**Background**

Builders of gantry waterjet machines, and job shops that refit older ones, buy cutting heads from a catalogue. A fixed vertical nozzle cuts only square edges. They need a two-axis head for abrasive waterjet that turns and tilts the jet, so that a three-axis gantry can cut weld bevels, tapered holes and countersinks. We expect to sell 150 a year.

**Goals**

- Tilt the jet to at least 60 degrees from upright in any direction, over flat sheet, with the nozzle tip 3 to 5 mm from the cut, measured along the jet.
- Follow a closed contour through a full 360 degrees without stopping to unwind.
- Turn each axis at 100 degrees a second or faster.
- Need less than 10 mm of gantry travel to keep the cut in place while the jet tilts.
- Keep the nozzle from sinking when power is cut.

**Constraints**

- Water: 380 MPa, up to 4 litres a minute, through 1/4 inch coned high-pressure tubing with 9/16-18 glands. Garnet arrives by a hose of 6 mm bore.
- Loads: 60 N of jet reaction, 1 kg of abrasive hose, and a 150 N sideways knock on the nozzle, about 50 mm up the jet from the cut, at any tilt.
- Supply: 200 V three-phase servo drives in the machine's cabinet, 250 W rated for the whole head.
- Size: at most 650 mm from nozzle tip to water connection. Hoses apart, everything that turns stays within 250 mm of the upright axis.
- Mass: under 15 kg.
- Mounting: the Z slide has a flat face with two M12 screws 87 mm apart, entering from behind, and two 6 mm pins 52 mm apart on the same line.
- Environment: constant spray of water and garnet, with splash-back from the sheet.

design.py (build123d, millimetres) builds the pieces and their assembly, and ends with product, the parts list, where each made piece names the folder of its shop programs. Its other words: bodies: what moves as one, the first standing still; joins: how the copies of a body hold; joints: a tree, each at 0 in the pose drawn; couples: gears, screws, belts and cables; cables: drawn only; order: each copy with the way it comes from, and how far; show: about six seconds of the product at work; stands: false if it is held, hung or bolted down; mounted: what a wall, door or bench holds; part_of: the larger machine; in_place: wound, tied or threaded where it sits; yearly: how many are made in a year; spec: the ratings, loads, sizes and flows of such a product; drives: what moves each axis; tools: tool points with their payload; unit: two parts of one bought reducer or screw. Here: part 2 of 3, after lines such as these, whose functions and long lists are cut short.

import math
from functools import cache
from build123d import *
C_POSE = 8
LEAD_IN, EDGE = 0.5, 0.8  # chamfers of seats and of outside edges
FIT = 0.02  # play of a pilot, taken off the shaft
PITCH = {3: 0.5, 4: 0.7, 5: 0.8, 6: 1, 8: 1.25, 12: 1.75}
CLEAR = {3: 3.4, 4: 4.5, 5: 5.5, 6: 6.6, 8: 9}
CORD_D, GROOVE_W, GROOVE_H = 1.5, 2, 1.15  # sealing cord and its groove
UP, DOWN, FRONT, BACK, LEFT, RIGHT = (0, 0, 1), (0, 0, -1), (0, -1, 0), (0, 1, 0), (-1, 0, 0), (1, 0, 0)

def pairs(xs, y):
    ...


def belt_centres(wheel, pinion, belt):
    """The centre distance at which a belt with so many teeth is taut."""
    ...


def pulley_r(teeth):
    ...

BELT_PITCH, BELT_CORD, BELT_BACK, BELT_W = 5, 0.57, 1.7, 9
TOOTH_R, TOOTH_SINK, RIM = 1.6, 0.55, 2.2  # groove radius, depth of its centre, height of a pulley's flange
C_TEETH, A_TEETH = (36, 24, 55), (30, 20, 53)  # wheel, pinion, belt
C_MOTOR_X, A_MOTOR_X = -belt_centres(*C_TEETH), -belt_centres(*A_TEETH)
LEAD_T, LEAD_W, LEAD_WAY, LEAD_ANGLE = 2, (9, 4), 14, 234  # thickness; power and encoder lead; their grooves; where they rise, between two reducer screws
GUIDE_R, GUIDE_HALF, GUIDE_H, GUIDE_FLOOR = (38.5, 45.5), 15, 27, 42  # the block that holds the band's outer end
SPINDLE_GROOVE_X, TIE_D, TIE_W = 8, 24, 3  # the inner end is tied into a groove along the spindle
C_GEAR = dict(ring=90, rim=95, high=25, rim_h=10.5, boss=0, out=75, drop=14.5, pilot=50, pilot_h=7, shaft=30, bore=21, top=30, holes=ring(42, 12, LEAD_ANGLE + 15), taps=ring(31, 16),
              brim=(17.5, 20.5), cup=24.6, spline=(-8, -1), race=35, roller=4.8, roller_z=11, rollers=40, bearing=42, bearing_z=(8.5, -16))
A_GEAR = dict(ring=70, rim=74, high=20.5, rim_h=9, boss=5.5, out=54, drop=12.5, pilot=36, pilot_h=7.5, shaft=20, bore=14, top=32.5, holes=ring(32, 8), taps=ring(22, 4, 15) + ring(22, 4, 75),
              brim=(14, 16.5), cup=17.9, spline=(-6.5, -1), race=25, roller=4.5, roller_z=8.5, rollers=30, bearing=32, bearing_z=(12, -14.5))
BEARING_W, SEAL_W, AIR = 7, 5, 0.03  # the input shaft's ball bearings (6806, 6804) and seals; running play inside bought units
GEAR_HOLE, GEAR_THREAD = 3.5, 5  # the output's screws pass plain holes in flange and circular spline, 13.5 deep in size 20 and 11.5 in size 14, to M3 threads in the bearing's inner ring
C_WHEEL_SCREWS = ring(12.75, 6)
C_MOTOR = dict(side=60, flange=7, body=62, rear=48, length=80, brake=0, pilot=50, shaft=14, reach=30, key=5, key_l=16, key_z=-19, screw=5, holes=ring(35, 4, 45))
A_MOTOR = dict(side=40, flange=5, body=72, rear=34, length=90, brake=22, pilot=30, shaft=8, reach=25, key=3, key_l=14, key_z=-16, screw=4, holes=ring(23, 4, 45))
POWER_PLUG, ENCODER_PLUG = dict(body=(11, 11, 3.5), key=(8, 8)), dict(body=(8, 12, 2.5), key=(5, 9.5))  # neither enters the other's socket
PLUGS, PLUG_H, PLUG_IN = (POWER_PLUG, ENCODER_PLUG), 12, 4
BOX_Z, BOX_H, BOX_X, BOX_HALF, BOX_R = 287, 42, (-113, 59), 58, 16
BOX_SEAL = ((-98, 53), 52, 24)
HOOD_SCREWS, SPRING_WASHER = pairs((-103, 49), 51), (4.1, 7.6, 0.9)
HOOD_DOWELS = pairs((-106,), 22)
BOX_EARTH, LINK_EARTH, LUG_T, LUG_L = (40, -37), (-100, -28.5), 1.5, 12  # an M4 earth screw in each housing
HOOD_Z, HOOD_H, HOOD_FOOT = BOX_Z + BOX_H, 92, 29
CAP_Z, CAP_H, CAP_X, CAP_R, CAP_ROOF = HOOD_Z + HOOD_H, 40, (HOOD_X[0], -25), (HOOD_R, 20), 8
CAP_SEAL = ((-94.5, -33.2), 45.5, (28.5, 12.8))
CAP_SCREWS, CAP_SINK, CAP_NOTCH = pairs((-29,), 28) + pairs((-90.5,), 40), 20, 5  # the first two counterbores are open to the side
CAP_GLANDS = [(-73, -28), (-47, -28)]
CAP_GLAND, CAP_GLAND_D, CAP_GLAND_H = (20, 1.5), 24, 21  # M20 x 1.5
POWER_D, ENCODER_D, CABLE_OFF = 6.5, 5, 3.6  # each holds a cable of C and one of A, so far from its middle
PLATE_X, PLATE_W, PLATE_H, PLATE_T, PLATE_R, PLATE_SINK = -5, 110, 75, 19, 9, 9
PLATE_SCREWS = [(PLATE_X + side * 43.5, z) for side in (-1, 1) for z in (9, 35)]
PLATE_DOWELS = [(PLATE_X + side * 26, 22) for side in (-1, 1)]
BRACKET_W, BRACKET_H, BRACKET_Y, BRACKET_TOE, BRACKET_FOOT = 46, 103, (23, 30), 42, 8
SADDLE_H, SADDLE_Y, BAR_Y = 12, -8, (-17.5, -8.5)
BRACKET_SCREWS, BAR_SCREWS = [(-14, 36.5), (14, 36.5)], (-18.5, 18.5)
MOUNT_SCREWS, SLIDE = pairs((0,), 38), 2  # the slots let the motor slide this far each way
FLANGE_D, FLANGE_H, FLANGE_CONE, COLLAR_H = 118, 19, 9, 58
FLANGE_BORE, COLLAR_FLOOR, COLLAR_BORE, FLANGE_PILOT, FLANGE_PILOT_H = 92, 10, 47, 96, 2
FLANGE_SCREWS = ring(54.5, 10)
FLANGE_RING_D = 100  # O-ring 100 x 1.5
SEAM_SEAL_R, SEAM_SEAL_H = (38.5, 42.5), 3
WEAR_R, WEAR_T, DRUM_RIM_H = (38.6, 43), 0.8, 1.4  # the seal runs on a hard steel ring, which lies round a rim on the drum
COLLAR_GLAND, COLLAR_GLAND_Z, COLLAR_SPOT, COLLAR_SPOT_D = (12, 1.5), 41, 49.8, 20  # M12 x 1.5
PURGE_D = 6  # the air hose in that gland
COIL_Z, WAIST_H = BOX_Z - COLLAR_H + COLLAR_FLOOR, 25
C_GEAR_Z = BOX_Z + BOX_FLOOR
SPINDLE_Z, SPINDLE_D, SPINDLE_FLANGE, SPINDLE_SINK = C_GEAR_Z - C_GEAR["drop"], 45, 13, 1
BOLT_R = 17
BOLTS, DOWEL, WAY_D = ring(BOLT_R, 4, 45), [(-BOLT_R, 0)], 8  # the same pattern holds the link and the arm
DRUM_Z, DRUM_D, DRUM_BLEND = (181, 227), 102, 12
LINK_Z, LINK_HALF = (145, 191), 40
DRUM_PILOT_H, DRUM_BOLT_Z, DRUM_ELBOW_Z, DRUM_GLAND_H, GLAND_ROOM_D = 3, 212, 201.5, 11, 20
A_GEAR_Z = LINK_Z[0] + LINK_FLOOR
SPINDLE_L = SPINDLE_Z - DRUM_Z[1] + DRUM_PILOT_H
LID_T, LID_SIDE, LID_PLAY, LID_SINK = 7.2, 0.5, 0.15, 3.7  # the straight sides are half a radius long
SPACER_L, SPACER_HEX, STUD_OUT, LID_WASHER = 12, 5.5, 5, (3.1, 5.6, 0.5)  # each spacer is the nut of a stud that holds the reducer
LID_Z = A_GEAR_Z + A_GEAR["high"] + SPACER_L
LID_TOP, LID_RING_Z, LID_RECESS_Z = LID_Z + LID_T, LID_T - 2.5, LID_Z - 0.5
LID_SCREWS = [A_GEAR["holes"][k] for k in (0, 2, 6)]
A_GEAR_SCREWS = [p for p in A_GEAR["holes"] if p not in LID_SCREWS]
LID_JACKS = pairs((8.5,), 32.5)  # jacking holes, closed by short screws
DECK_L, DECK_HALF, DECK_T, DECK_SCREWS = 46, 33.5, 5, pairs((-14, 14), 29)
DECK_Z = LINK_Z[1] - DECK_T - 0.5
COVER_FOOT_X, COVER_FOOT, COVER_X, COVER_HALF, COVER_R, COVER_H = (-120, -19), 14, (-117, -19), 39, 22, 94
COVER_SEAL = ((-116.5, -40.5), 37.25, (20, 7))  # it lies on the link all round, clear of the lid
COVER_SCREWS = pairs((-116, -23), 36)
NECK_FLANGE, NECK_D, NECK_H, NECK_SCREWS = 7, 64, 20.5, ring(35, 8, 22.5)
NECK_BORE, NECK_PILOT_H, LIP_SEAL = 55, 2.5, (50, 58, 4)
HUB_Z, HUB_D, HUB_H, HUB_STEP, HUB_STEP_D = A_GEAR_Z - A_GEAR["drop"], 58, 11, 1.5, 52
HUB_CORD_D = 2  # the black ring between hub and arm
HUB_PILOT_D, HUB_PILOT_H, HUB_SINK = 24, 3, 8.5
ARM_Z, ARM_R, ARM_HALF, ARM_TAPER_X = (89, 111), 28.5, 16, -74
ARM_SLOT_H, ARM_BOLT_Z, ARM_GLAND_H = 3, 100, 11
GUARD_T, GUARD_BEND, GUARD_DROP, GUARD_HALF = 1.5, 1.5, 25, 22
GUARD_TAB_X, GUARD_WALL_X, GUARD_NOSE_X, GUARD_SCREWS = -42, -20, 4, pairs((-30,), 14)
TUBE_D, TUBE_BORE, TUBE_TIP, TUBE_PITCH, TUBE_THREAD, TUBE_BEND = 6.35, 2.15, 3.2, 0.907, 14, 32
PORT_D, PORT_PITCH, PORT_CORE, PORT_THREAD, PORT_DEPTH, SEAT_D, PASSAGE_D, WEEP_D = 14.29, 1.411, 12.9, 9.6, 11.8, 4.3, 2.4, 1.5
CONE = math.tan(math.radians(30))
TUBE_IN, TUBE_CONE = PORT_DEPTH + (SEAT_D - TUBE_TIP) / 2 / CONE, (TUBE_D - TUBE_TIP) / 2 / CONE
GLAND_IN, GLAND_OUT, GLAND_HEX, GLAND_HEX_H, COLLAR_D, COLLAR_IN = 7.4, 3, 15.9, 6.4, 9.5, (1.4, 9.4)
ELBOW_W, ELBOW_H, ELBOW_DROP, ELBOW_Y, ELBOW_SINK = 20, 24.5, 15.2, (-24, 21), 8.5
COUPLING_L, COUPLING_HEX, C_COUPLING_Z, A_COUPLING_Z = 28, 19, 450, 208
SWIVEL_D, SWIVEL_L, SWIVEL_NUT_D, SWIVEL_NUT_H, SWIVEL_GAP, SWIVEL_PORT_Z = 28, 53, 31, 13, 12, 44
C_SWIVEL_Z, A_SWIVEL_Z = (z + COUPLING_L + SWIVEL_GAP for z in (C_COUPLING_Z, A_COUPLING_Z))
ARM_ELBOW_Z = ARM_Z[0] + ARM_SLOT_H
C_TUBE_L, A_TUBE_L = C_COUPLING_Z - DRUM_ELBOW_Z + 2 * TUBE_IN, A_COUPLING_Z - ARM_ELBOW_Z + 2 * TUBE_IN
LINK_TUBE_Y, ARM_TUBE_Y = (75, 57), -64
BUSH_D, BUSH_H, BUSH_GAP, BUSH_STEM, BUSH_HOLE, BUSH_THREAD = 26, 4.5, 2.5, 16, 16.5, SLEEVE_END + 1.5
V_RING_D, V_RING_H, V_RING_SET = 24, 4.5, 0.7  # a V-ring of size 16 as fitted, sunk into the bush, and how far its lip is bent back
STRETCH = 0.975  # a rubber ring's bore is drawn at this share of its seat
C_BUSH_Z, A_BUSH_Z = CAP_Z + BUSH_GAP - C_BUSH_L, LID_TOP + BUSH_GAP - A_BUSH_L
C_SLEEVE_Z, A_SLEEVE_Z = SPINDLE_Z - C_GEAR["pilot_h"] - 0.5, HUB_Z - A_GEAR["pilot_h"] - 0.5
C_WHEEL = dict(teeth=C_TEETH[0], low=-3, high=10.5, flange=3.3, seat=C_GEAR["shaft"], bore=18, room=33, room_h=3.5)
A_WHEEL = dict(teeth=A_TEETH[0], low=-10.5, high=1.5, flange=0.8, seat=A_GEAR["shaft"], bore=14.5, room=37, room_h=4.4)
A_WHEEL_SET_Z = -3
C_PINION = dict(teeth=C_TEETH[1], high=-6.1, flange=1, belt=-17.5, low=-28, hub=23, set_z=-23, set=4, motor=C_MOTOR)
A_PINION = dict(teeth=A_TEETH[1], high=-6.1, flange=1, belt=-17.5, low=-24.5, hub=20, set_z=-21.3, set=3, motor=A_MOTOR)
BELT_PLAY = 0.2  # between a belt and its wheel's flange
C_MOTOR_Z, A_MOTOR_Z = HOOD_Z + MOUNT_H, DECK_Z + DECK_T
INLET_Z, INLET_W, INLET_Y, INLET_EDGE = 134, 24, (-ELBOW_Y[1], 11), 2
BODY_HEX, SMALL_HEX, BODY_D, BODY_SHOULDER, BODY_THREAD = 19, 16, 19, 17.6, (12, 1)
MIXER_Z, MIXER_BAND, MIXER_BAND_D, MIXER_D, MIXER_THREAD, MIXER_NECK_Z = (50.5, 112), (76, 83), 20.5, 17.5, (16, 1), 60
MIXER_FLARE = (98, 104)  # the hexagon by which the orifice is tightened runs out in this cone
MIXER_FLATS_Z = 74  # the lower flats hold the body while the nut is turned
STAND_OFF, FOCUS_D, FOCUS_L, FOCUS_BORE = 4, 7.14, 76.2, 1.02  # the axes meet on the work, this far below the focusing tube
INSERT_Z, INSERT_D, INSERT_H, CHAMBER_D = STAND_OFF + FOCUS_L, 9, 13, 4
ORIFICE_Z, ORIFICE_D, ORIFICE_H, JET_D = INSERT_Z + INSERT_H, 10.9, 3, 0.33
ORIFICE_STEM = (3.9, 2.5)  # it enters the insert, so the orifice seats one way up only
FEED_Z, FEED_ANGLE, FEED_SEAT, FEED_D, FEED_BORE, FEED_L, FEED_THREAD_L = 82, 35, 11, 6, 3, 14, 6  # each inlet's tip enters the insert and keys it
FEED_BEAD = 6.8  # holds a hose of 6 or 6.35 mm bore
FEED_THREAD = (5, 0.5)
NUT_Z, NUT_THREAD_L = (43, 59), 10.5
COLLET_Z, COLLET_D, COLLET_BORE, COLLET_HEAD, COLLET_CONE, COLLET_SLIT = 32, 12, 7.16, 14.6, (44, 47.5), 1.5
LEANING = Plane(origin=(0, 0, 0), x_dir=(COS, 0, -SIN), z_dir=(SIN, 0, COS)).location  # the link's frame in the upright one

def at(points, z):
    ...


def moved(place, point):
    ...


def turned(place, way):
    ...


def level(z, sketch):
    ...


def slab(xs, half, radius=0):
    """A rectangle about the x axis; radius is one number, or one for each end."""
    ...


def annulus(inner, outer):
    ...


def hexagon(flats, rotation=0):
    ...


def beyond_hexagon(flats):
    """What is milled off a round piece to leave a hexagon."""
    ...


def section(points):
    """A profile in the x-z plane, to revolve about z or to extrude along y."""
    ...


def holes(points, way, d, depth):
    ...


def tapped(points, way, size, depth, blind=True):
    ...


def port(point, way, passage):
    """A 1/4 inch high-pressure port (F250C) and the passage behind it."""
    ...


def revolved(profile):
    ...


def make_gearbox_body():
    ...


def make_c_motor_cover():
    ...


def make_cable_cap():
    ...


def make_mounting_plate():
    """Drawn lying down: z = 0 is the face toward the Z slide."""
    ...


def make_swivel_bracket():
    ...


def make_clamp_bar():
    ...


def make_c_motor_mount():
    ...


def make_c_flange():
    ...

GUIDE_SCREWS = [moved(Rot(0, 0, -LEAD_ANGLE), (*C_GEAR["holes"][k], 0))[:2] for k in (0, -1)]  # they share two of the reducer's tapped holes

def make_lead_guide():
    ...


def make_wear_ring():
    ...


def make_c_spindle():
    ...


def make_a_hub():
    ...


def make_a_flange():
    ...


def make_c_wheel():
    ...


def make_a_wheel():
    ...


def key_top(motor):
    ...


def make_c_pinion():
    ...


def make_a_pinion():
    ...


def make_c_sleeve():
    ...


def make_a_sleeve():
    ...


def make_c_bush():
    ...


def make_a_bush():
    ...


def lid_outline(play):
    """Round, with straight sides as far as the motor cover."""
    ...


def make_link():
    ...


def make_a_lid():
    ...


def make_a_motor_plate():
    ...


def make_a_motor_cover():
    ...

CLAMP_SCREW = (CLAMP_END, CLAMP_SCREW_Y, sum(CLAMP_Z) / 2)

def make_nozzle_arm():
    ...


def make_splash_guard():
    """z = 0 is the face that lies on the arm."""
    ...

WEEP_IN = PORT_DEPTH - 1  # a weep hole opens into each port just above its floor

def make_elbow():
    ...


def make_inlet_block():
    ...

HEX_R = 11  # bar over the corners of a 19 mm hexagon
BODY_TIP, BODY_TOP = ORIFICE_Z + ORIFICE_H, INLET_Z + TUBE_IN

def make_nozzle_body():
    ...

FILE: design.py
MIXER_CORE, MIXER_TAP_Z, FOCUS_SEAT_D = BODY_THREAD[0] - BODY_THREAD[1], BODY_TIP - 1.3, 7.2
MIXER_WAIST = [(MIXER_BAND_D / 2, MIXER_BAND[1]), (BODY_D / 2, MIXER_BAND[1] + 1), (BODY_D / 2, MIXER_FLARE[0]), (HEX_R, MIXER_FLARE[1])]
MIXING_BODY = [(FOCUS_SEAT_D / 2, MIXER_Z[0], LEAD_IN), (MIXER_THREAD[0] / 2, MIXER_Z[0], 0.7), (MIXER_THREAD[0] / 2, MIXER_NECK_Z - 1), (MIXER_THREAD[0] / 2 - 0.7, MIXER_NECK_Z - 1),
               (MIXER_THREAD[0] / 2 - 0.7, MIXER_NECK_Z + 1), (MIXER_D / 2, MIXER_NECK_Z + 1), (MIXER_D / 2, MIXER_BAND[0] - 1.5), (MIXER_BAND_D / 2, MIXER_BAND[0]),
               *MIXER_WAIST, (HEX_R, MIXER_Z[1], 1), (BODY_THREAD[0] / 2, MIXER_Z[1]), (BODY_THREAD[0] / 2, MIXER_TAP_Z),
               (MIXER_CORE / 2, MIXER_TAP_Z), (MIXER_CORE / 2, ORIFICE_Z), (INSERT_D / 2, ORIFICE_Z), (INSERT_D / 2, INSERT_Z), (FOCUS_SEAT_D / 2, INSERT_Z)]
FEEDS = [Pos(0, 0, FEED_Z) * Rot(0, side * (90 - FEED_ANGLE), 0) for side in (-1, 1)]  # z runs out along each abrasive port


def make_mixing_body():
    with BuildPart() as body:
        revolve(section(MIXING_BODY), Axis.Z)
        extrude(level(MIXER_FLARE[0], beyond_hexagon(BODY_HEX)), MIXER_Z[1] - MIXER_FLARE[0], mode=Mode.SUBTRACT)
        extrude(level(MIXER_NECK_Z, beyond_hexagon(SMALL_HEX)), MIXER_FLATS_Z - MIXER_NECK_Z, mode=Mode.SUBTRACT)
        for feed in FEEDS:
            holes([moved(feed, (0, 0, FEED_SEAT))], turned(feed, UP), FEED_D + 0.5, 6)
            holes([moved(feed, (0, 0, FEED_SEAT))], turned(feed, DOWN), FEED_THREAD[0], FEED_SEAT - 2)
        holes([(0, 0, BODY_TIP)], BACK, WEEP_D, BODY_D)  # a leak at the orifice shows here, and puts no pressure on the thread
    return body.part


HOSE_END = [(FEED_D / 2, FEED_L - 4.5), (FEED_BEAD / 2, FEED_L - 4), (FEED_BEAD / 2, FEED_L - 2.5), (FEED_D / 2 - LEAD_IN, FEED_L)]
ABRASIVE_INLET = [(FEED_BORE / 2, -FEED_THREAD_L), (FEED_THREAD[0] / 2, -FEED_THREAD_L, 0.4), (FEED_THREAD[0] / 2, -1), (FEED_THREAD[0] / 2 - 0.35, -1),
                  (FEED_THREAD[0] / 2 - 0.35, 0), (FEED_D / 2, 0), *HOSE_END, (FEED_BORE / 2, FEED_L)]


def make_abrasive_inlet():
    return revolved(ABRASIVE_INLET)


NUT_CORE = MIXER_THREAD[0] - MIXER_THREAD[1]
NOZZLE_NUT = [(COLLET_D / 2 + 0.1, NUT_Z[0]), (HEX_R, NUT_Z[0], 1.4), (HEX_R, NUT_Z[1], 1.4), (MIXER_THREAD[0] / 2, NUT_Z[1]), (MIXER_THREAD[0] / 2, NUT_Z[1] - NUT_THREAD_L),
              (NUT_CORE / 2, NUT_Z[1] - NUT_THREAD_L), (NUT_CORE / 2, COLLET_CONE[1] - 1), (COLLET_HEAD / 2 - 0.37, COLLET_CONE[1] - 1), (COLLET_D / 2 + 0.1, COLLET_CONE[0] + 0.27)]


def make_nozzle_nut():
    with BuildPart() as nut:
        revolve(section(NOZZLE_NUT), Axis.Z)
        extrude(level(NUT_Z[0], hexagon(BODY_HEX)), NUT_Z[1] - NUT_Z[0], mode=Mode.INTERSECT)
    return nut.part


COLLET = [(COLLET_BORE / 2, COLLET_Z, LEAD_IN), (COLLET_D / 2, COLLET_Z, 1.2), (COLLET_D / 2, COLLET_CONE[0]), (COLLET_HEAD / 2, COLLET_CONE[1]), (COLLET_HEAD / 2, MIXER_Z[0]),
          (COLLET_BORE / 2, MIXER_Z[0], LEAD_IN)]


def make_collet():
    with BuildPart() as collet:
        revolve(section(COLLET), Axis.Z)
        extrude(level(COLLET_Z, slab((0, COLLET_HEAD), COLLET_SLIT / 2)), MIXER_Z[0] - COLLET_Z, mode=Mode.SUBTRACT)
    return collet.part


# ---------------------------------------------------------------- water tubes

def tube_profile(length):
    return [(TUBE_BORE / 2, 0), (TUBE_TIP / 2, 0), (TUBE_D / 2, TUBE_CONE), (TUBE_D / 2, length - TUBE_CONE), (TUBE_TIP / 2, length), (TUBE_BORE / 2, length)]


def make_c_tube():
    return revolved(tube_profile(C_TUBE_L))


def make_a_tube():
    return revolved(tube_profile(A_TUBE_L))


def u_path(start, end, runs):
    """From the seat of one port out to a straight run and into the seat of another; both ports face along y."""
    way = math.copysign(TUBE_IN, runs[0])
    return [(start[0], start[1] - way, start[2]), (start[0], runs[0], start[2]), (end[0], runs[1], end[2]), (end[0], end[1] - way, end[2])]


LINK_TUBE = u_path((0, ELBOW_Y[1], DRUM_ELBOW_Z - ELBOW_DROP), moved(LEANING, (0, SWIVEL_D / 2, A_SWIVEL_Z + SWIVEL_PORT_Z)), LINK_TUBE_Y)
ARM_TUBE = u_path(moved(LEANING, (0, -ELBOW_Y[1], ARM_ELBOW_Z - ELBOW_DROP)), (0, INLET_Y[0], INLET_Z + ELBOW_DROP), (ARM_TUBE_Y, ARM_TUBE_Y))


def bent_tube(corners):
    out = Vector(corners[1]) - Vector(corners[0])
    with BuildPart() as tube:
        with BuildLine() as path:
            FilletPolyline(*corners, radius=TUBE_BEND)
        with BuildSketch(Plane(origin=corners[0], z_dir=out)):
            Circle(TUBE_D / 2)
            Circle(TUBE_BORE / 2, mode=Mode.SUBTRACT)
        sweep(path=path.wire())
        for tip in (corners[0], corners[-1]):
            cone = section([(TUBE_TIP / 2, 0), (TUBE_D, 0), (TUBE_D, (TUBE_D - TUBE_TIP / 2) / CONE)])
            revolve(cone.moved(Plane(origin=tip, z_dir=out).location), Axis(tip, out), mode=Mode.SUBTRACT)
    return tube.part


def make_link_tube():
    return bent_tube(LINK_TUBE)


def make_arm_tube():
    return bent_tube(ARM_TUBE)


# ---------------------------------------------------------------- bought parts

HEADS = {3: (5.5, 2.5), 4: (7, 3), 5: (8.5, 4), 6: (10, 5), 8: (13, 6)}  # ISO 4762: head and key


@cache
def screw(size, length):
    head, key = HEADS[size]
    with BuildPart() as piece:
        revolve(section([(0, -length), (size / 2, -length, 0.12 * min(size, 5)), (size / 2, 0), (head / 2, 0), (head / 2, size, size / 11), (0, size)]), Axis.Z)
        extrude(level(size, hexagon(key)), -0.55 * size, mode=Mode.SUBTRACT)
    return piece.part


def button_screw(length):
    """ISO 7380 M3."""
    with BuildPart() as piece:
        revolve(section([(0, -length), (1.5, -length, 0.36), (1.5, 0), (2.85, 0), (2.85, 0.25), (2.6, 0.66), (1.15, 1.65), (0, 1.65)]), Axis.Z)
        extrude(level(1.65, hexagon(1.9)), -1, mode=Mode.SUBTRACT)
    return piece.part


def earth_lug():
    with BuildPart() as piece:
        with BuildSketch():
            Circle(4)
            add(slab((0, LUG_L), 2))
            Circle(2.15, mode=Mode.SUBTRACT)
        extrude(amount=LUG_T)
        extrude(slab((LUG_L - 6, LUG_L), 2), 3.6)
    return piece.part


@cache
def set_screw(size, length):
    with BuildPart() as piece:
        revolve(section([(0, -length), (size / 2, -length, 0.12 * size), (size / 2, 0), (0, 0)]), Axis.Z)
        extrude(hexagon(size / 2), -0.39 * length, mode=Mode.SUBTRACT)
    return piece.part


def tube_of(bore, outside, height):
    return revolved([(bore / 2, 0), (outside / 2, 0), (outside / 2, height), (bore / 2, height)])


def dowel(d, length):
    return revolved([(0, 0), (d / 2, 0, d / 10), (d / 2, length, d / 10), (0, length)])


def stud(length):
    return revolved([(0, -length), (1.5, -length, 0.36), (1.5, 0), (0, 0)])


def spacer():
    with BuildPart() as piece:
        extrude(hexagon(SPACER_HEX), SPACER_L)
        holes([(0, 0, 0)], UP, 3, SPACER_L)
    return piece.part


def lead_tie():
    """Drawn tight: it lies in its groove, and presses on the leads where it spans theirs."""
    span, strap = math.sqrt(TIE_D ** 2 - LEAD_WAY ** 2) / 2, 1.1
    with BuildPart() as piece:
        with BuildSketch():
            Circle(TIE_D / 2 + strap)
            add(slab((-TIE_D, span + strap), TIE_D), mode=Mode.INTERSECT)
            with BuildSketch(mode=Mode.SUBTRACT):
                Circle(TIE_D / 2)
                add(slab((-TIE_D, span), TIE_D), mode=Mode.INTERSECT)
            add(slab((span, span + 4), 2))
        extrude(amount=TIE_W - 0.5)
    return piece.part


def cord(path):
    line = path.faces()[0].outer_wire()
    with BuildPart() as piece:
        with BuildSketch(Plane(origin=line @ 0, z_dir=line % 0)):
            Circle(CORD_D / 2)
        sweep(path=line)
    return piece.part


def o_ring(bore, cord_d=CORD_D):
    with BuildPart() as piece:
        Torus((bore + cord_d) / 2, cord_d / 2)
    return piece.part


def drilled(profile, points, d):
    with BuildPart() as piece:
        revolve(section(profile), Axis.Z)
        holes(at(points, -30), UP, d, 60)
    return piece.part


def crossed_rollers(g):
    with BuildPart() as cage:
        extrude(level(g["roller_z"] - 0.5, annulus(g["race"] - 0.2, g["race"] + 0.2)), 1)
        with Locations(*[Rot(0, 0, 360 * k / g["rollers"]) * Pos(g["race"], 0, g["roller_z"]) * Rot(0, 45 + 90 * k, 0) for k in range(g["rollers"])]):
            Cylinder(g["roller"] / 2 - AIR, g["roller"] - 0.4)
    return cage.part


def gear_parts(g):
    """Housing, flexspline and the bearing's outer ring stand; inner ring, circular spline and output flange turn; the wave generator is the hollow input shaft."""
    outer, rim_r, pilot, shaft, seat_r = (g["ring"] - FIT) / 2, (g["rim"] - FIT) / 2, (g["pilot"] - FIT) / 2, (g["shaft"] - FIT) / 2, g["bearing"] / 2
    (brim, flange), (teeth, ring_z), (upper, lower), cup, race = g["brim"], g["spline"], g["bearing_z"], g["cup"], g["race"]
    step, top, low = g["high"] - g["rim_h"], g["high"] + g["boss"], -g["drop"] - g["pilot_h"]
    boss = [(pilot, g["high"]), (pilot, top)] if g["boss"] else []

    def raceway(side, low, high):
        z, vee, gap = g["roller_z"], g["roller"] / math.sqrt(2), 0.3
        return [(race + side * gap, high), (race + side * gap, z + vee - gap), (race + side * vee, z), (race + side * gap, z - vee + gap), (race + side * gap, low)]

    with BuildPart() as generator:
        revolve(section([(g["bore"] / 2, low), (shaft, low), (shaft, lower + BEARING_W + AIR), (shaft + 1.5, lower + BEARING_W + AIR), (shaft + 1.5, teeth + 1), (cup - 0.4 - AIR, teeth + 1),
                         (cup - 0.4 - AIR, ring_z), (shaft + 1.5, ring_z), (shaft + 1.5, upper - AIR), (shaft, upper - AIR), (shaft, g["top"], LEAD_IN), (g["bore"] / 2, g["top"])]), Axis.Z)
        if g is C_GEAR:
            holes(at(C_WHEEL_SCREWS, g["top"]), DOWN, 3, 6)
    with BuildPart() as inner_ring:
        revolve(section([(cup + 1.2, ring_z), (cup + 1.2, brim - 1), *raceway(-1, ring_z, brim - 1)]), Axis.Z)
        tapped(at(g["taps"], ring_z), UP, 3, GEAR_THREAD)
    bore = shaft + AIR
    bearing = revolved([(bore, 0), (bore + 1.8, 0), (bore + 1.8, 0.5), (seat_r - 1.8, 0.5), (seat_r - 1.8, 0), (seat_r, 0), (seat_r, BEARING_W), (seat_r - 1.8, BEARING_W),
                        (seat_r - 1.8, BEARING_W - 0.5), (bore + 1.8, BEARING_W - 0.5), (bore + 1.8, BEARING_W), (bore, BEARING_W)])
    seal = revolved([(bore + 0.6, 0), (seat_r - 1, 0), (seat_r - 1, SEAL_W), (seat_r - 2, SEAL_W), (seat_r - 2, 1), (bore + 1.6, 1), (bore + 1.6, 4.2), (shaft - 0.3, 4.2), (shaft - 0.3, 2.2),
                     (bore + 0.6, 1.4)])
    return {
        "housing": drilled([(seat_r - 1, top), (seat_r - 1, upper + BEARING_W), (seat_r, upper + BEARING_W), (seat_r, upper), (cup - 0.8, upper), (cup - 0.8, flange), (outer, flange),
                            (outer, step), (rim_r, step, LEAD_IN), (rim_r, g["high"]), *boss], g["holes"], GEAR_HOLE),
        "flexspline": drilled([(cup - 0.4, teeth + 0.3), (cup, teeth + 0.3), (cup, brim), (outer, brim), (outer, flange), (race + 2, flange), (race + 2, brim + 0.5), (cup - 0.4, brim + 0.5)],
                              g["holes"], GEAR_HOLE),
        "outer ring": drilled([(outer, 0, LEAD_IN), (outer, brim), *raceway(1, 0, brim)], g["holes"], GEAR_HOLE),
        "rollers": crossed_rollers(g),
        "inner ring": inner_ring.part,
        "spline": drilled([(cup + AIR, teeth), (race, teeth), (race, ring_z), (cup + AIR, ring_z)], g["taps"], GEAR_HOLE),
        "output": drilled([(seat_r - 1, low), (pilot, low, LEAD_IN), (pilot, -g["drop"]), (g["out"] / 2, -g["drop"]), (g["out"] / 2, teeth + 3), (race, teeth + 3), (race, teeth),
                           (seat_r, teeth), (seat_r, lower), (seat_r - 1, lower)], g["taps"], GEAR_HOLE),
        "generator": generator.part, "bearing": bearing, "seal": seal,
    }


def bearing_places(g):
    return Pos(0, 0, g["bearing_z"][0]), Pos(0, 0, g["bearing_z"][1])


def seal_places(g):
    return Pos(0, 0, g["high"] + g["boss"] - 0.3) * Rot(180, 0, 0), Pos(0, 0, 0.3 - g["drop"] - g["pilot_h"])


C_SOCKETS = [Pos(x - C_MOTOR_X, y + CABLE_OFF, C_MOTOR["length"]) for x, y in CAP_GLANDS]
A_SOCKETS = [Pos(-28.5, y, 46) * Rot(180, 0, 0) for y in (-6, 6)]


def plug_key(kind, play):
    with BuildSketch() as plan:
        Rectangle(*(size + play for size in kind["key"]))
        chamfer(plan.vertices().sort_by_distance((*kind["key"], 0))[0], 2)
    return plan.sketch


def plug(kind):
    with BuildPart() as piece:
        with BuildSketch():
            RectangleRounded(*kind["body"])
        extrude(amount=PLUG_H)
        extrude(plug_key(kind, 0.04), -PLUG_IN)
    return piece.part


def motor_parts(m, sockets):
    """Case with its two sockets, stator, rotor, encoder and, if it has one, brake."""
    half, shaft, rotor, core, room = m["side"] / 2, (m["shaft"] - FIT) / 2, m["side"] / 4, m["body"] - 16 - m["brake"], m["side"] - 8
    with BuildPart() as case:
        extrude(slab((-half, half), half, 2), m["body"])
        with BuildSketch(Plane.XY.offset(m["flange"])):
            with Locations(*[(math.copysign(half, x), math.copysign(half, y)) for x, y in m["holes"]]):
                RectangleRounded(*[2 * (half - m["holes"][0][0]) + HEADS[m["screw"]][0] + 1] * 2, HEADS[m["screw"]][0] / 2)
        extrude(amount=m["body"], mode=Mode.SUBTRACT)
        revolve(section([(0, 0), (0, -2.5), ((m["pilot"] - FIT) / 2, -2.5, LEAD_IN), ((m["pilot"] - FIT) / 2, 0)]), Axis.Z)
        holes(at(m["holes"], 0), UP, CLEAR[m["screw"]], m["flange"])
        for socket, kind in zip(sockets, PLUGS):
            boss = kind["key"][0] / 2 + 3
            extrude(slab((-boss, boss if m is C_MOTOR else 10), 6).moved(socket), -18)
            extrude(plug_key(kind, 0).moved(socket), -PLUG_IN, mode=Mode.SUBTRACT)
        holes([(0, 0, -2.5)], UP, 2 * (shaft + AIR), m["length"])
        holes([(0, 0, 10 - AIR)], UP, room, m["body"] - 24 + AIR)
    with BuildPart() as encoder:
        extrude(level(m["body"], slab((-m["rear"] / 2, m["rear"] / 2), m["rear"] / 2, m["rear"] / 3)), m["length"] - m["body"])
        holes([(0, 0, m["body"])], UP, 2 * (shaft + AIR), 9)
        add(case.part, mode=Mode.SUBTRACT)
        for socket, kind in zip(sockets, PLUGS):
            extrude(plug_key(kind, 0).moved(socket), -PLUG_IN, mode=Mode.SUBTRACT)
    with BuildPart() as armature:
        revolve(section([(0, -m["reach"]), (shaft, -m["reach"], LEAD_IN), (shaft, 10), (rotor, 10), (rotor, core), (shaft, core), (shaft, m["body"] + 8), (0, m["body"] + 8)]), Axis.Z)
        add(key(m), mode=Mode.SUBTRACT)
    parts = {"case": case.part, "encoder": encoder.part, "rotor": armature.part, "stator": Pos(0, 0, 10) * tube_of(2 * rotor + 0.8, room, core - 10)}
    return parts | ({"brake": Pos(0, 0, core + 2) * tube_of(2 * (shaft + AIR), room, m["brake"])} if m["brake"] else {})


def key(m):
    with BuildPart() as piece:
        with BuildSketch(Plane.YZ.offset(key_top(m))):
            with Locations((0, m["key_z"])):
                SlotOverall(m["key_l"], m["key"], rotation=90)
        extrude(amount=-m["key"])
    return piece.part


def belt(teeth):
    """The wheel is at the origin and the pinion on -x; a tooth lies on +x."""
    big, small, centres = pulley_r(teeth[0]), pulley_r(teeth[1]), belt_centres(*teeth)
    slope = math.asin((big - small) / centres)

    def loop(out):
        across = Vector(-math.sin(slope), math.cos(slope))
        a, b = across * (big + out), Vector(-centres, 0) + across * (small + out)
        with BuildLine() as line:
            RadiusArc((big + out, 0), a, -big - out)
            Line(a, b)
            ThreePointArc(b, (-centres - small - out, 0), (b.X, -b.Y))
            Line((b.X, -b.Y), (a.X, -a.Y))
            RadiusArc((a.X, -a.Y), (big + out, 0), -big - out)
        return line.wire()

    cords, inner, outer = loop(BELT_CORD), loop(0), loop(BELT_BACK)
    start = cords.param_at_point((big + BELT_CORD, 0, 0))
    spots = [(cords @ u, (cords % u).cross(Vector(UP))) for u in ((start + k / teeth[2]) % 1 for k in range(teeth[2]))]
    inward = -math.copysign(BELT_CORD + TOOTH_SINK, spots[0][1].X)
    with BuildPart() as piece:
        with BuildSketch():
            add(Face(outer))
            add(Face(inner), mode=Mode.SUBTRACT)
            with Locations(*[point + side * inward for point, side in spots]):
                Circle(TOOTH_R - 0.15)
        extrude(amount=BELT_W, dir=UP)
    return piece.part


def cap_gland(d):
    """Drawn shut on its two cables."""
    r = CAP_GLAND_D / 2
    with BuildPart() as piece:
        revolve(section([(0, -CAP_ROOF), (CAP_GLAND[0] / 2, -CAP_ROOF), (CAP_GLAND[0] / 2, 4.5), (r, 4.5), (r, CAP_GLAND_H - 4), (r - 1, CAP_GLAND_H - 1.4),
                         (r - 3, CAP_GLAND_H), (0, CAP_GLAND_H)]), Axis.Z)
        extrude(hexagon(CAP_GLAND_D - 2, 30), 3.5)
        holes(at(pairs((0,), CABLE_OFF), -CAP_ROOF), UP, d + 0.1, CAP_ROOF + CAP_GLAND_H)
    return piece.part


def collar_gland():
    with BuildPart() as piece:
        extrude(hexagon(16), 12)
        revolve(section([(0, 0), (10, 0), (10, 3), (7.5, 3), (7.5, 3.6), (10, 3.6), (10, 9), (6, 12), (0, 12)]), Axis.Z, mode=Mode.INTERSECT)
        Cylinder(COLLAR_GLAND[0] / 2, 5, align=(Align.CENTER, Align.CENTER, Align.MAX))
        holes([(0, 0, -5)], UP, PURGE_D + 0.1, 17)
    return piece.part


def hex_bar(flats, low, high, rotation=0):
    corner = flats / math.sqrt(3)
    with BuildPart() as piece:
        extrude(level(low, hexagon(flats, rotation)), high - low)
        revolve(section([(0, low), (flats / 2 - 0.2, low), (corner + 0.2, low + 0.9), (corner + 0.2, high - 0.9), (flats / 2 - 0.2, high), (0, high)]), Axis.Z, mode=Mode.INTERSECT)
    return piece.part


def gland_nut():
    """z = 0 is the face of the port."""
    with BuildPart() as piece:
        add(hex_bar(GLAND_HEX, GLAND_OUT, GLAND_OUT + GLAND_HEX_H))
        revolve(section([(0, -GLAND_IN), (PORT_D / 2, -GLAND_IN, EDGE), (PORT_D / 2, GLAND_OUT), (0, GLAND_OUT)]), Axis.Z)
        holes([(0, 0, -GLAND_IN)], UP, COLLAR_D + 0.1, GLAND_IN - COLLAR_IN[0])
        holes([(0, 0, -GLAND_IN)], UP, TUBE_D + 0.15, 20)
    return piece.part


def tube_collar():
    return revolved([(TUBE_D / 2, -COLLAR_IN[1]), (COLLAR_D / 2, -COLLAR_IN[1]), (COLLAR_D / 2, -COLLAR_IN[0]), (TUBE_D / 2, -COLLAR_IN[0])])


def coupling():
    with BuildPart() as piece:
        add(hex_bar(COUPLING_HEX, 0, COUPLING_L))
        port((0, 0, 0), UP, COUPLING_L / 2)
        port((0, 0, COUPLING_L), DOWN, COUPLING_L / 2)
        holes([(0, 0, WEEP_IN - 0.5), (0, 0, COUPLING_L - WEEP_IN + 0.5)], FRONT, 2, COUPLING_HEX)
    return piece.part


SWIVEL_TIP, SWIVEL_JOURNAL = -SWIVEL_GAP - TUBE_IN, 26


def swivel_shaft():
    r = TUBE_D / 2
    return revolved([(PASSAGE_D / 2, SWIVEL_TIP), (TUBE_TIP / 2, SWIVEL_TIP), (r, SWIVEL_TIP + TUBE_CONE), (r, 4), (7, 4), (7, 10), (4, 10), (4, SWIVEL_JOURNAL), (PASSAGE_D / 2, SWIVEL_JOURNAL)])


def swivel_body(angled):
    r, nut, air = SWIVEL_D / 2, SWIVEL_NUT_D / 2, 0.02
    head = SWIVEL_L - (18 if angled else 11)
    with BuildPart() as piece:
        extrude(hexagon(27), 5.5)
        revolve(section([(0, 0), (nut, 0, 1.2), (nut, 6), (0, 6)]), Axis.Z, mode=Mode.INTERSECT)
        revolve(section([(0, 5.5), (nut, 5.5), (nut, SWIVEL_NUT_H, LEAD_IN), (r - 1, SWIVEL_NUT_H), (r - 1, SWIVEL_NUT_H + 0.8), (r, SWIVEL_NUT_H + 0.8), (r, head), (0, head)]), Axis.Z)
        add(hex_bar(SWIVEL_D + 0.02 if angled else 24, head, SWIVEL_L))
        for d, low, high in ((TUBE_D, 0, 4), (14, 4, 10), (8, 10, SWIVEL_JOURNAL)):
            holes([(0, 0, low - air)], UP, d + 2 * air, high - low + 2 * air)
        if angled:
            holes([(0, 0, SWIVEL_JOURNAL)], UP, PASSAGE_D, SWIVEL_PORT_Z + 1.5 - SWIVEL_JOURNAL)
            holes([(0, r, SWIVEL_PORT_Z)], BACK, 15, 1)
            port((0, r, SWIVEL_PORT_Z), FRONT, r + 0.5)
        else:
            port((0, 0, SWIVEL_L), DOWN, SWIVEL_L - SWIVEL_JOURNAL)
    return piece.part


def mixing_insert():
    with BuildPart() as piece:
        add(tube_of(CHAMBER_D, INSERT_D - FIT, INSERT_H))
        for feed in FEEDS:
            for start, d in ((0.5, FEED_BORE), (FEED_SEAT - FEED_THREAD_L - 0.3, FEED_THREAD[0] + 0.2)):
                holes([moved(Pos(0, 0, -INSERT_Z) * feed, (0, 0, start))], turned(feed, UP), d, INSERT_D)
    return piece.part


def orifice():
    d, length = ORIFICE_STEM
    return revolved([(1, -length), (d / 2, -length, 0.3), (d / 2, 0), (ORIFICE_D / 2, 0, 0.4), (ORIFICE_D / 2, ORIFICE_H), (JET_D / 2, ORIFICE_H), (JET_D / 2, ORIFICE_H - 0.5),
                     (1, ORIFICE_H - 1)])


def focusing_tube():
    return revolved([(FOCUS_BORE / 2, 0), (1.5, 0), (FOCUS_D / 2, 6), (FOCUS_D / 2, FOCUS_L), (CHAMBER_D / 2, FOCUS_L), (FOCUS_BORE / 2, FOCUS_L - 6)])


def port_cap():
    return revolved([(STRETCH * FEED_D / 2, 3.6), (4.3, 3.6), (4.3, FEED_L + 1.2, EDGE), (0, FEED_L + 1.2), (0, FEED_L), *[(STRETCH * r, z) for r, z in HOSE_END[::-1]]])


def seam_seal():
    (inner, outer), gap = SEAM_SEAL_R, BOX_Z - COLLAR_H - DRUM_Z[1]
    return revolved([(STRETCH * inner, SEAM_SEAL_H), (STRETCH * inner, 0), (inner, 0), (outer - 1.8, -gap - 0.7), (outer - 0.3, -gap - 0.7), (outer - 1.3, -0.6), (outer, 0), (outer, SEAM_SEAL_H)])

def lip_seal():
    bore, outside, high = LIP_SEAL
    return revolved([(outside / 2 + 0.15, 0), (outside / 2 + 0.15, high, 0.4), (bore / 2 + 1, high), (bore / 2 - 0.5, 1.2), (bore / 2 + 0.6, 0.6), (bore / 2 + 2.2, 2.6), (bore / 2 + 2.6, 0)])


def v_ring():
    bore = STRETCH * BUSH_STEM / 2
    return revolved([(bore, 2), (9, 2), (10.5, -V_RING_SET), (V_RING_D / 2, -V_RING_SET), (10.2, 2.2), (11, 2.2), (10.6, V_RING_H), (bore, V_RING_H)])


# ---------------------------------------------------------------- places

HERE, LOWERED = Pos(0, 0, 0), Pos(0, 0, -STAND_OFF)  # the finished assembly has the focusing tube's tip at z = 0
TURN = Rot(0, 0, C_POSE)  # what turns with C, upright
LINK = TURN * LEANING  # the same, leaning
FLIP = Rot(180, 0, 0)
C_GEAR_AT, A_GEAR_AT = Pos(0, 0, C_GEAR_Z), LINK * Pos(0, 0, A_GEAR_Z)
C_MOTOR_AT, A_MOTOR_AT = Pos(C_MOTOR_X, 0, C_MOTOR_Z), LINK * Pos(A_MOTOR_X, 0, A_MOTOR_Z)
C_ROTOR_AT, A_ROTOR_AT = C_MOTOR_AT * Rot(0, 0, 180 / C_TEETH[1]), A_MOTOR_AT * Rot(0, 0, 180 / A_TEETH[1])  # half a tooth on, in mesh with the belt
C_WHEEL_AT, A_WHEEL_AT = Pos(0, 0, C_GEAR_Z + C_GEAR["top"]), LINK * Pos(0, 0, A_GEAR_Z + A_GEAR["top"])
PLATE_AT = Pos(0, BOX_HALF + PLATE_T, BOX_Z) * Rot(90, 0, 0)
C_ELBOW_AT, A_ELBOW_AT = TURN * Pos(0, 0, DRUM_ELBOW_Z), LINK * Pos(0, 0, ARM_ELBOW_Z) * Rot(0, 0, 180)
C_BELT_AT, A_BELT_AT = (place * Pos(0, 0, w["low"] + w["flange"] + BELT_PLAY) for place, w in ((C_WHEEL_AT, C_WHEEL), (A_WHEEL_AT, A_WHEEL)))
LEAD_AT = Rot(0, 0, LEAD_ANGLE)
GUIDE_AT = LEAD_AT * Pos(0, 0, BOX_Z + FLANGE_PILOT_H + 0.5)
EARTHS = [Pos(*BOX_EARTH, HOOD_Z) * Rot(0, 0, 200), LINK * Pos(*LINK_EARTH, LINK_Z[1]) * Rot(0, 0, 110)]
TO_BACK, TO_FRONT, TO_LEFT, TO_RIGHT = Rot(-90, 0, 0), Rot(90, 0, 0), Rot(0, -90, 0), Rot(0, 90, 0)
SIDE_PORT = Pos(0, ELBOW_Y[1], -ELBOW_DROP) * TO_BACK
PORTS = [TURN * Pos(0, 0, C_COUPLING_Z + COUPLING_L), TURN * Pos(0, 0, C_COUPLING_Z) * FLIP, C_ELBOW_AT, C_ELBOW_AT * SIDE_PORT,
         LINK * Pos(0, SWIVEL_D / 2, A_SWIVEL_Z + SWIVEL_PORT_Z) * TO_BACK, LINK * Pos(0, 0, A_COUPLING_Z + COUPLING_L), LINK * Pos(0, 0, A_COUPLING_Z) * FLIP, A_ELBOW_AT,
         A_ELBOW_AT * SIDE_PORT, TURN * Pos(0, INLET_Y[0], INLET_Z + ELBOW_DROP) * TO_FRONT]  # in the order in which the water passes them
WATER_IN = Pos(0, 0, C_SWIVEL_Z + SWIVEL_L)


def spread(place, points, z, piece, turn=Rot(0, 0, 0)):
    return [place * Pos(x, y, z) * turn * piece for x, y in points]


if __name__ == "__main__":
    c_gear, a_gear = gear_parts(C_GEAR), gear_parts(A_GEAR)
    c_motor, a_motor = motor_parts(C_MOTOR, C_SOCKETS), motor_parts(A_MOTOR, A_SOCKETS)
    elbow, inlet = make_elbow(), make_abrasive_inlet()
    gland, collar, union, stem, ring_v = gland_nut(), tube_collar(), coupling(), swivel_shaft(), v_ring()
    pin_4, pin_6, lug, button = dowel(4, 12), dowel(6, 16), earth_lug(), button_screw(25)
    power_plug, encoder_plug, spring_washer = plug(POWER_PLUG), plug(ENCODER_PLUG), tube_of(*SPRING_WASHER)
    cord_z = GROOVE_H - CORD_D / 2
    assembly = Compound(children=[
        Pos(0, 0, BOX_Z) * make_gearbox_body(),  # Gearbox body-1
        Pos(0, 0, HOOD_Z) * make_c_motor_cover(),  # C motor cover-1
        Pos(0, 0, CAP_Z) * make_cable_cap(),  # Cable cap-1
        PLATE_AT * make_mounting_plate(),  # Mounting plate-1
        Pos(0, 0, CAP_Z) * make_swivel_bracket(),  # Swivel bracket-1
        Pos(0, 0, CAP_Z + BRACKET_H - SADDLE_H) * make_clamp_bar(),  # Clamp bar-1
        Pos(C_MOTOR_X, 0, HOOD_Z) * make_c_motor_mount(),  # C motor mount-1
        Pos(0, 0, BOX_Z) * make_c_flange(),  # C flange-1
        C_GEAR_AT * c_gear["housing"],  # C reducer housing-1
        C_GEAR_AT * c_gear["flexspline"],  # C flexspline-1
        C_GEAR_AT * c_gear["outer ring"],  # C output bearing outer ring-1
        TURN * C_GEAR_AT * c_gear["rollers"],  # C output bearing rollers-1
        TURN * C_GEAR_AT * c_gear["inner ring"],  # C output bearing inner ring-1
        TURN * C_GEAR_AT * c_gear["spline"],  # C circular spline-1
        TURN * C_GEAR_AT * c_gear["output"],  # C reducer output-1
        C_GEAR_AT * c_gear["generator"],  # C wave generator-1
        *[C_GEAR_AT * place * c_gear["bearing"] for place in bearing_places(C_GEAR)],  # C input bearing
        *[C_GEAR_AT * place * c_gear["seal"] for place in seal_places(C_GEAR)],  # C input seal
        C_MOTOR_AT * c_motor["case"],  # C motor-1
        C_MOTOR_AT * c_motor["stator"],  # C motor stator-1
        C_MOTOR_AT * c_motor["encoder"],  # C encoder-1
        C_ROTOR_AT * c_motor["rotor"],  # C motor rotor-1
        C_ROTOR_AT * key(C_MOTOR),  # C key-1
        C_ROTOR_AT * make_c_pinion(),  # C pinion-1
        C_ROTOR_AT * Pos(0, (C_MOTOR["shaft"] - FIT) / 2 + 4, C_PINION["set_z"]) * TO_BACK * set_screw(4, 4),  # C pinion screw-1
        C_WHEEL_AT * make_c_wheel(),  # C wheel-1
        C_BELT_AT * belt(C_TEETH),  # C belt-1
        GUIDE_AT * make_lead_guide(),  # Lead guide-1
        TURN * Pos(0, 0, COIL_Z + 0.25) * lead_tie(),  # Lead tie-1
        TURN * Pos(0, 0, SPINDLE_Z) * make_c_spindle(),  # C spindle-1
        TURN * Pos(0, 0, C_SLEEVE_Z) * make_c_sleeve(),  # C sleeve-1
        TURN * Pos(0, 0, C_BUSH_Z) * make_c_bush(),  # C bush-1
        TURN * Pos(0, 0, CAP_Z) * ring_v,  # V-ring-1
        Pos(0, 0, HOOD_Z - cord_z) * cord(slab(*BOX_SEAL)),  # Gearbox seal-1
        Pos(0, 0, CAP_Z + cord_z) * cord(slab(*CAP_SEAL)),  # Cap seal-1
        Pos(0, 0, BOX_Z - cord_z) * o_ring(FLANGE_RING_D),  # Flange O-ring-1
        Pos(0, 0, BOX_Z - COLLAR_H + WEAR_T) * seam_seal(),  # Seam seal-1
        TURN * Pos(0, 0, DRUM_Z[1]) * make_wear_ring(),  # Wear ring-1
        Pos(*CAP_GLANDS[0], CAP_Z + CAP_H) * cap_gland(POWER_D),  # Power gland-1
        Pos(*CAP_GLANDS[1], CAP_Z + CAP_H) * cap_gland(ENCODER_D),  # Signal gland-1
        *[place * lug for place in EARTHS],  # Earth lug
        *[place * Pos(0, 0, LUG_T) * screw(4, 8) for place in EARTHS],  # Earth screw
        Pos(COLLAR_SPOT, 0, BOX_Z - COLLAR_GLAND_Z) * TO_RIGHT * collar_gland(),  # Collar gland-1
        *[place * power_plug for place in (C_MOTOR_AT * C_SOCKETS[0], A_MOTOR_AT * A_SOCKETS[0])],  # Motor plug
        *[place * encoder_plug for place in (C_MOTOR_AT * C_SOCKETS[1], A_MOTOR_AT * A_SOCKETS[1])],  # Encoder plug
        LINK * make_link(),  # Link-1
        LINK * Pos(0, 0, LID_Z) * make_a_lid(),  # A lid-1
        LINK * Pos(0, 0, LID_Z + LID_RING_Z) * cord(lid_outline(GROOVE_H - CORD_D / 2)),  # Lid seal-1
        LINK * Pos(A_MOTOR_X, 0, DECK_Z) * make_a_motor_plate(),  # A motor plate-1
        LINK * Pos(0, 0, LINK_Z[1]) * make_a_motor_cover(),  # A motor cover-1
        LINK * Pos(0, 0, LINK_Z[1] + cord_z) * cord(slab(*COVER_SEAL)),  # Cover seal-1
        LINK * Pos(0, 0, LINK_Z[0]) * make_a_flange(),  # A flange-1
        LINK * Pos(0, 0, LINK_Z[0] - NECK_H) * lip_seal(),  # Lip seal-1
        A_GEAR_AT * a_gear["housing"],  # A reducer housing-1
        A_GEAR_AT * a_gear["flexspline"],  # A flexspline-1
        A_GEAR_AT * a_gear["outer ring"],  # A output bearing outer ring-1
        A_GEAR_AT * a_gear["rollers"],  # A output bearing rollers-1
        A_GEAR_AT * a_gear["inner ring"],  # A output bearing inner ring-1
        A_GEAR_AT * a_gear["spline"],  # A circular spline-1
        A_GEAR_AT * a_gear["output"],  # A reducer output-1
        A_GEAR_AT * a_gear["generator"],  # A wave generator-1
        *[A_GEAR_AT * place * a_gear["bearing"] for place in bearing_places(A_GEAR)],  # A input bearing
        *[A_GEAR_AT * place * a_gear["seal"] for place in seal_places(A_GEAR)],  # A input seal
        A_MOTOR_AT * a_motor["case"],  # A motor-1
        A_MOTOR_AT * a_motor["stator"],  # A motor stator-1
        A_MOTOR_AT * a_motor["encoder"],  # A encoder-1
        A_MOTOR_AT * a_motor["brake"],  # A brake-1
        A_ROTOR_AT * a_motor["rotor"],  # A motor rotor-1
        A_ROTOR_AT * key(A_MOTOR),  # A key-1
        A_ROTOR_AT * make_a_pinion(),  # A pinion-1
        A_ROTOR_AT * Pos(0, (A_MOTOR["shaft"] - FIT) / 2 + 6, A_PINION["set_z"]) * TO_BACK * set_screw(3, 6),  # A pinion screw-1
        A_WHEEL_AT * make_a_wheel(),  # A wheel-1
        *[A_WHEEL_AT * Rot(0, 0, a) * Pos((A_GEAR["shaft"] - FIT) / 2 + 10, 0, A_WHEEL_SET_Z) * TO_RIGHT * set_screw(3, 10) for a in (0, 120, 240)],  # A wheel screw
        A_BELT_AT * belt(A_TEETH),  # A belt-1
        LINK * Pos(0, 0, HUB_Z) * make_a_hub(),  # A hub-1
        LINK * Pos(0, 0, ARM_Z[1] + HUB_STEP / 2) * o_ring(HUB_STEP_D, HUB_CORD_D),  # Hub O-ring-1
        LINK * Pos(0, 0, A_SLEEVE_Z) * make_a_sleeve(),  # A sleeve-1
        LINK * Pos(0, 0, A_BUSH_Z) * make_a_bush(),  # A bush-1
        LINK * Pos(0, 0, LID_TOP) * ring_v,  # V-ring-2
        LINK * make_nozzle_arm(),  # Nozzle arm-1
        LINK * Pos(0, 0, ARM_Z[0]) * make_splash_guard(),  # Splash guard-1
        Pos(0, 0, C_SWIVEL_Z) * swivel_body(False),  # C swivel-1
        TURN * Pos(0, 0, C_SWIVEL_Z) * stem,  # C swivel shaft-1
        TURN * Pos(0, 0, C_COUPLING_Z) * Rot(0, 0, 150) * union,  # Coupling-1
        TURN * Pos(0, 0, DRUM_ELBOW_Z - TUBE_IN) * make_c_tube(),  # C tube-1
        C_ELBOW_AT * elbow,  # Elbow-1
        TURN * make_link_tube(),  # Link tube-1
        LINK * Pos(0, 0, A_SWIVEL_Z) * swivel_body(True),  # A swivel-1
        LINK * Pos(0, 0, A_SWIVEL_Z) * stem,  # A swivel shaft-1
        LINK * Pos(0, 0, A_COUPLING_Z) * Rot(0, 0, -30) * union,  # Coupling-2
        LINK * Pos(0, 0, ARM_ELBOW_Z - TUBE_IN) * make_a_tube(),  # A tube-1
        A_ELBOW_AT * elbow,  # Elbow-2
        TURN * make_arm_tube(),  # Arm tube-1
        *[place * gland for place in PORTS + [WATER_IN]],  # Gland nut
        *[place * collar for place in PORTS],  # Tube collar
        TURN * Pos(0, 0, INLET_Z) * make_inlet_block(),  # Inlet block-1
        TURN * make_nozzle_body(),  # Nozzle body-1
        TURN * make_mixing_body(),  # Mixing body-1
        TURN * Pos(0, 0, ORIFICE_Z) * orifice(),  # Orifice-1
        TURN * Pos(0, 0, INSERT_Z) * mixing_insert(),  # Mixing insert-1
        *[TURN * feed * Pos(0, 0, FEED_SEAT) * inlet for feed in FEEDS],  # Abrasive inlet
        TURN * FEEDS[1] * Pos(0, 0, FEED_SEAT) * port_cap(),  # Port cap-1
        TURN * make_collet(),  # Collet-1
        TURN * make_nozzle_nut(),  # Nozzle nut-1
        TURN * Pos(0, 0, STAND_OFF) * focusing_tube(),  # Focusing tube-1
        *spread(HERE, C_GEAR["holes"], C_GEAR_Z + C_GEAR["high"], screw(3, 30)),  # C reducer screw
        *spread(TURN, C_GEAR["taps"], SPINDLE_Z - SPINDLE_FLANGE + SPINDLE_SINK, screw(3, 30), FLIP),  # Spindle screw
        *spread(C_WHEEL_AT, C_WHEEL_SCREWS, C_WHEEL["high"] - C_WHEEL["room_h"], screw(3, 12)),  # C wheel screw
        *spread(HERE, FLANGE_SCREWS, BOX_Z - FLANGE_H, screw(3, 25), FLIP),  # C flange screw
        *spread(GUIDE_AT, GUIDE_SCREWS, -GUIDE_H, screw(3, 30), FLIP),  # Guide screw
        *spread(C_MOTOR_AT, C_MOTOR["holes"], C_MOTOR["flange"], screw(5, 12)),  # C motor screw
        *spread(C_MOTOR_AT, MOUNT_SCREWS, 0, tube_of(5.3, 10, 1)),  # Mount washer
        *spread(C_MOTOR_AT, MOUNT_SCREWS, 1, screw(5, 25)),  # Mount screw
        *spread(HERE, HOOD_SCREWS, HOOD_Z + HOOD_FOOT, spring_washer),  # C cover washer
        *spread(HERE, HOOD_SCREWS, HOOD_Z + HOOD_FOOT + SPRING_WASHER[2], screw(4, 40)),  # C cover screw
        *spread(HERE, HOOD_DOWELS, HOOD_Z - 6, pin_4),  # Cover dowel
        *spread(HERE, CAP_SCREWS, CAP_Z + CAP_H - CAP_SINK, screw(3, 25)),  # Cap screw
        *spread(HERE, BRACKET_SCREWS, CAP_Z + BRACKET_FOOT, spring_washer),  # Bracket washer
        *spread(HERE, BRACKET_SCREWS, CAP_Z + BRACKET_FOOT + SPRING_WASHER[2], screw(4, 16)),  # Bracket screw
        *spread(HERE, [(x, BAR_Y[0]) for x in BAR_SCREWS], CAP_Z + BRACKET_H - SADDLE_H / 2, screw(4, 16), TO_FRONT),  # Bar screw
        *spread(PLATE_AT, PLATE_SCREWS, PLATE_SINK, screw(8, 20), FLIP),  # Plate screw
        *spread(PLATE_AT, PLATE_DOWELS, PLATE_T - 8, pin_6),  # Plate dowel
        *spread(TURN, BOLTS, DRUM_BOLT_Z, screw(6, 20), FLIP),  # Link screw
        *spread(TURN, DOWEL, SPINDLE_Z - SPINDLE_L - 6, pin_4),  # Output dowel
        *spread(LINK, DOWEL, ARM_Z[1] - 6, pin_4),  # Output dowel
        *[place * Pos(0, -BOLT_R, ELBOW_SINK - ELBOW_H) * FLIP * screw(5, 25) for place in (C_ELBOW_AT, A_ELBOW_AT)],  # Elbow screw
        *spread(LINK, A_GEAR_SCREWS, A_GEAR_Z + A_GEAR["high"], button),  # A reducer screw
        *spread(LINK, LID_SCREWS, LID_Z - SPACER_L + STUD_OUT, stud(30)),  # A reducer stud
        *spread(LINK, LID_SCREWS, LID_Z - SPACER_L, spacer()),  # Lid spacer
        *spread(LINK, LID_SCREWS, LID_TOP - LID_SINK, tube_of(*LID_WASHER)),  # Lid washer
        *spread(LINK, LID_SCREWS, LID_TOP - LID_SINK + LID_WASHER[2], screw(3, 8)),  # Lid screw
        *spread(LINK, LID_JACKS, LID_TOP, screw(3, 6)),  # Lid plug screw
        *spread(LINK, NECK_SCREWS, LINK_Z[0] - NECK_FLANGE, screw(3, 12), FLIP),  # A flange screw
        *spread(A_MOTOR_AT, A_MOTOR["holes"], A_MOTOR["flange"], screw(4, 10)),  # A motor screw
        *spread(A_MOTOR_AT, DECK_SCREWS, 0, tube_of(3.2, 7, 0.5)),  # Deck washer
        *spread(A_MOTOR_AT, DECK_SCREWS, 0.5, screw(3, 12)),  # Deck screw
        *spread(LINK, COVER_SCREWS, LINK_Z[1] + COVER_FOOT, screw(3, 20)),  # A cover screw
        *spread(LINK, A_GEAR["taps"], ARM_Z[1] + HUB_SINK, screw(3, 35), FLIP),  # Hub screw
        *spread(LINK, BOLTS, ARM_BOLT_Z, screw(5, 20), FLIP),  # Arm screw
        TURN * Pos(*CLAMP_SCREW) * TO_LEFT * screw(4, 25),  # Clamp screw-1
        *spread(LINK, GUARD_SCREWS, ARM_Z[0] - GUARD_T, screw(8, 12), FLIP),  # Guard screw
    ])
    assembly.location = LOWERED


# ---------------------------------------------------------------- the product

def made(name, material, finish, *threads):
    return {name: {"folder": name.lower().replace(" ", "_"), "material": material, "finish": finish, **({"threads": list(threads)} if threads else {})}}


def thread(male, size, start, end):
    d, pitch = size if isinstance(size, tuple) else (size, PITCH[size])
    return {"male": male, "d": d, "pitch": pitch, "from": list(start), "to": list(end)}


def along_z(male, size, low, high, points=((0, 0),)):
    return [thread(male, size, (x, y, low), (x, y, high)) for x, y in points]


def bought(name, material, finish, grams, threads=()):
    return {"bought": name, "material": material, "finish": finish, "grams": grams, **({"threads": list(threads)} if threads else {})}


GEAR_PARTS = ("reducer housing", "flexspline", "output bearing outer ring", "output bearing rollers", "output bearing inner ring", "circular spline", "reducer output",
              "wave generator", "input bearing", "input seal")
GEAR_FIXED = (*GEAR_PARTS[:3], "input bearing-1", "input seal-1")
GEAR_TURNING = (*GEAR_PARTS[3:7], "input bearing-2", "input seal-2")
MOTOR_FIXED = ("motor", "motor stator", "encoder")


def of(axis, parts):
    return [f"{axis} {part}" for part in parts]


def reducer(axis, name, g, grams):
    taps = {"output bearing inner ring": along_z(False, 3, g["spline"][1], g["spline"][1] + GEAR_THREAD, g["taps"]),
            "wave generator": along_z(False, 3, g["top"], g["top"] - 6, C_WHEEL_SCREWS) if g is C_GEAR else ()}
    looks = {"input seal": (NITRILE, "black rubber"), "wave generator": ("steel", "blackened steel")}
    return {f"{axis} {part}": bought(name, *looks.get(part, ("steel", "steel")), mass, taps.get(part, ())) for part, mass in zip(GEAR_PARTS, grams)}


def copies(name, *numbers):
    return [f"{name}-{n}" for n in numbers or range(1, COUNTS.get(name, 1) + 1)]


def each(*names):
    return [copy for name in names for copy in ([name] if name[-1].isdigit() else copies(name))]


def put(names, way=None, travel=0):
    names = [names] if isinstance(names, str) else names
    return {"put": names if names[0][0] == "@" else each(*names), **({"from": list(way), "travel": travel} if way else {})}


def group(name, *steps):
    return {"group": name, "steps": list(steps)}


def tube_end(number, way):
    """A gland nut slides onto the tube, and the collar is screwed on after it."""
    return [put(f"Gland nut-{number}", way, 30), put(f"Tube collar-{number}", way, 20)]


def spot(point, place=HERE):
    return list(moved(LOWERED * place, point))


def way_point(body, place, point, way):
    return [body, spot(point, place), list(turned(place, way))]


def fixed(point, way):
    return way_point("base", HERE, point, way)


SCREWS = {"C reducer screw": ("M3x30", 12), "Spindle screw": ("M3x30", 16), "C wheel screw": ("M3x12", 6), "C flange screw": ("M3x25", 10), "Guide screw": ("M3x30", 2),
          "C motor screw": ("M5x12", 4), "Mount screw": ("M5x25", 2), "C cover screw": ("M4x40", 4), "Cap screw": ("M3x25", 4), "Bracket screw": ("M4x16", 2),
          "Bar screw": ("M4x16", 2), "Plate screw": ("M8x20", 4), "Link screw": ("M6x20", 4), "Elbow screw": ("M5x25", 2),
          "Earth screw": ("M4x8", 2), "Lid screw": ("M3x8", 3), "Lid plug screw": ("M3x6", 2), "A flange screw": ("M3x12", 8), "A motor screw": ("M4x10", 4),
          "Deck screw": ("M3x12", 4), "A cover screw": ("M3x20", 4), "Hub screw": ("M3x35", 8), "Arm screw": ("M5x20", 4), "Clamp screw": ("M4x25", 1), "Guard screw": ("M8x12", 2)}
STANDARD = {**{name: ("ISO4762 " + size, count) for name, (size, count) in SCREWS.items()},
            "A reducer screw": ("ISO7380 M3x25", 5),  # low heads, for the belt runs over two of them
            "C pinion screw": ("ISO4026 M4x4", 1), "A pinion screw": ("ISO4026 M3x6", 1), "A wheel screw": ("ISO4026 M3x10", 3), "A reducer stud": ("ROD M3x30", 3),
            "Mount washer": ("ISO7089 M5", 2), "Deck washer": ("ISO7089 M3", 4), "Cover dowel": ("ISO2338 4x12", 2), "Output dowel": ("ISO2338 4x12", 2), "Plate dowel": ("ISO2338 6x16", 2)}
COUNTS = {**{name: count for name, (_, count) in STANDARD.items()}, **dict.fromkeys(["Abrasive inlet", *of("C", GEAR_PARTS[-2:]), *of("A", GEAR_PARTS[-2:])], 2),
          "Lid spacer": 3, "Lid washer": 3, "C cover washer": 4, "Bracket washer": 2}
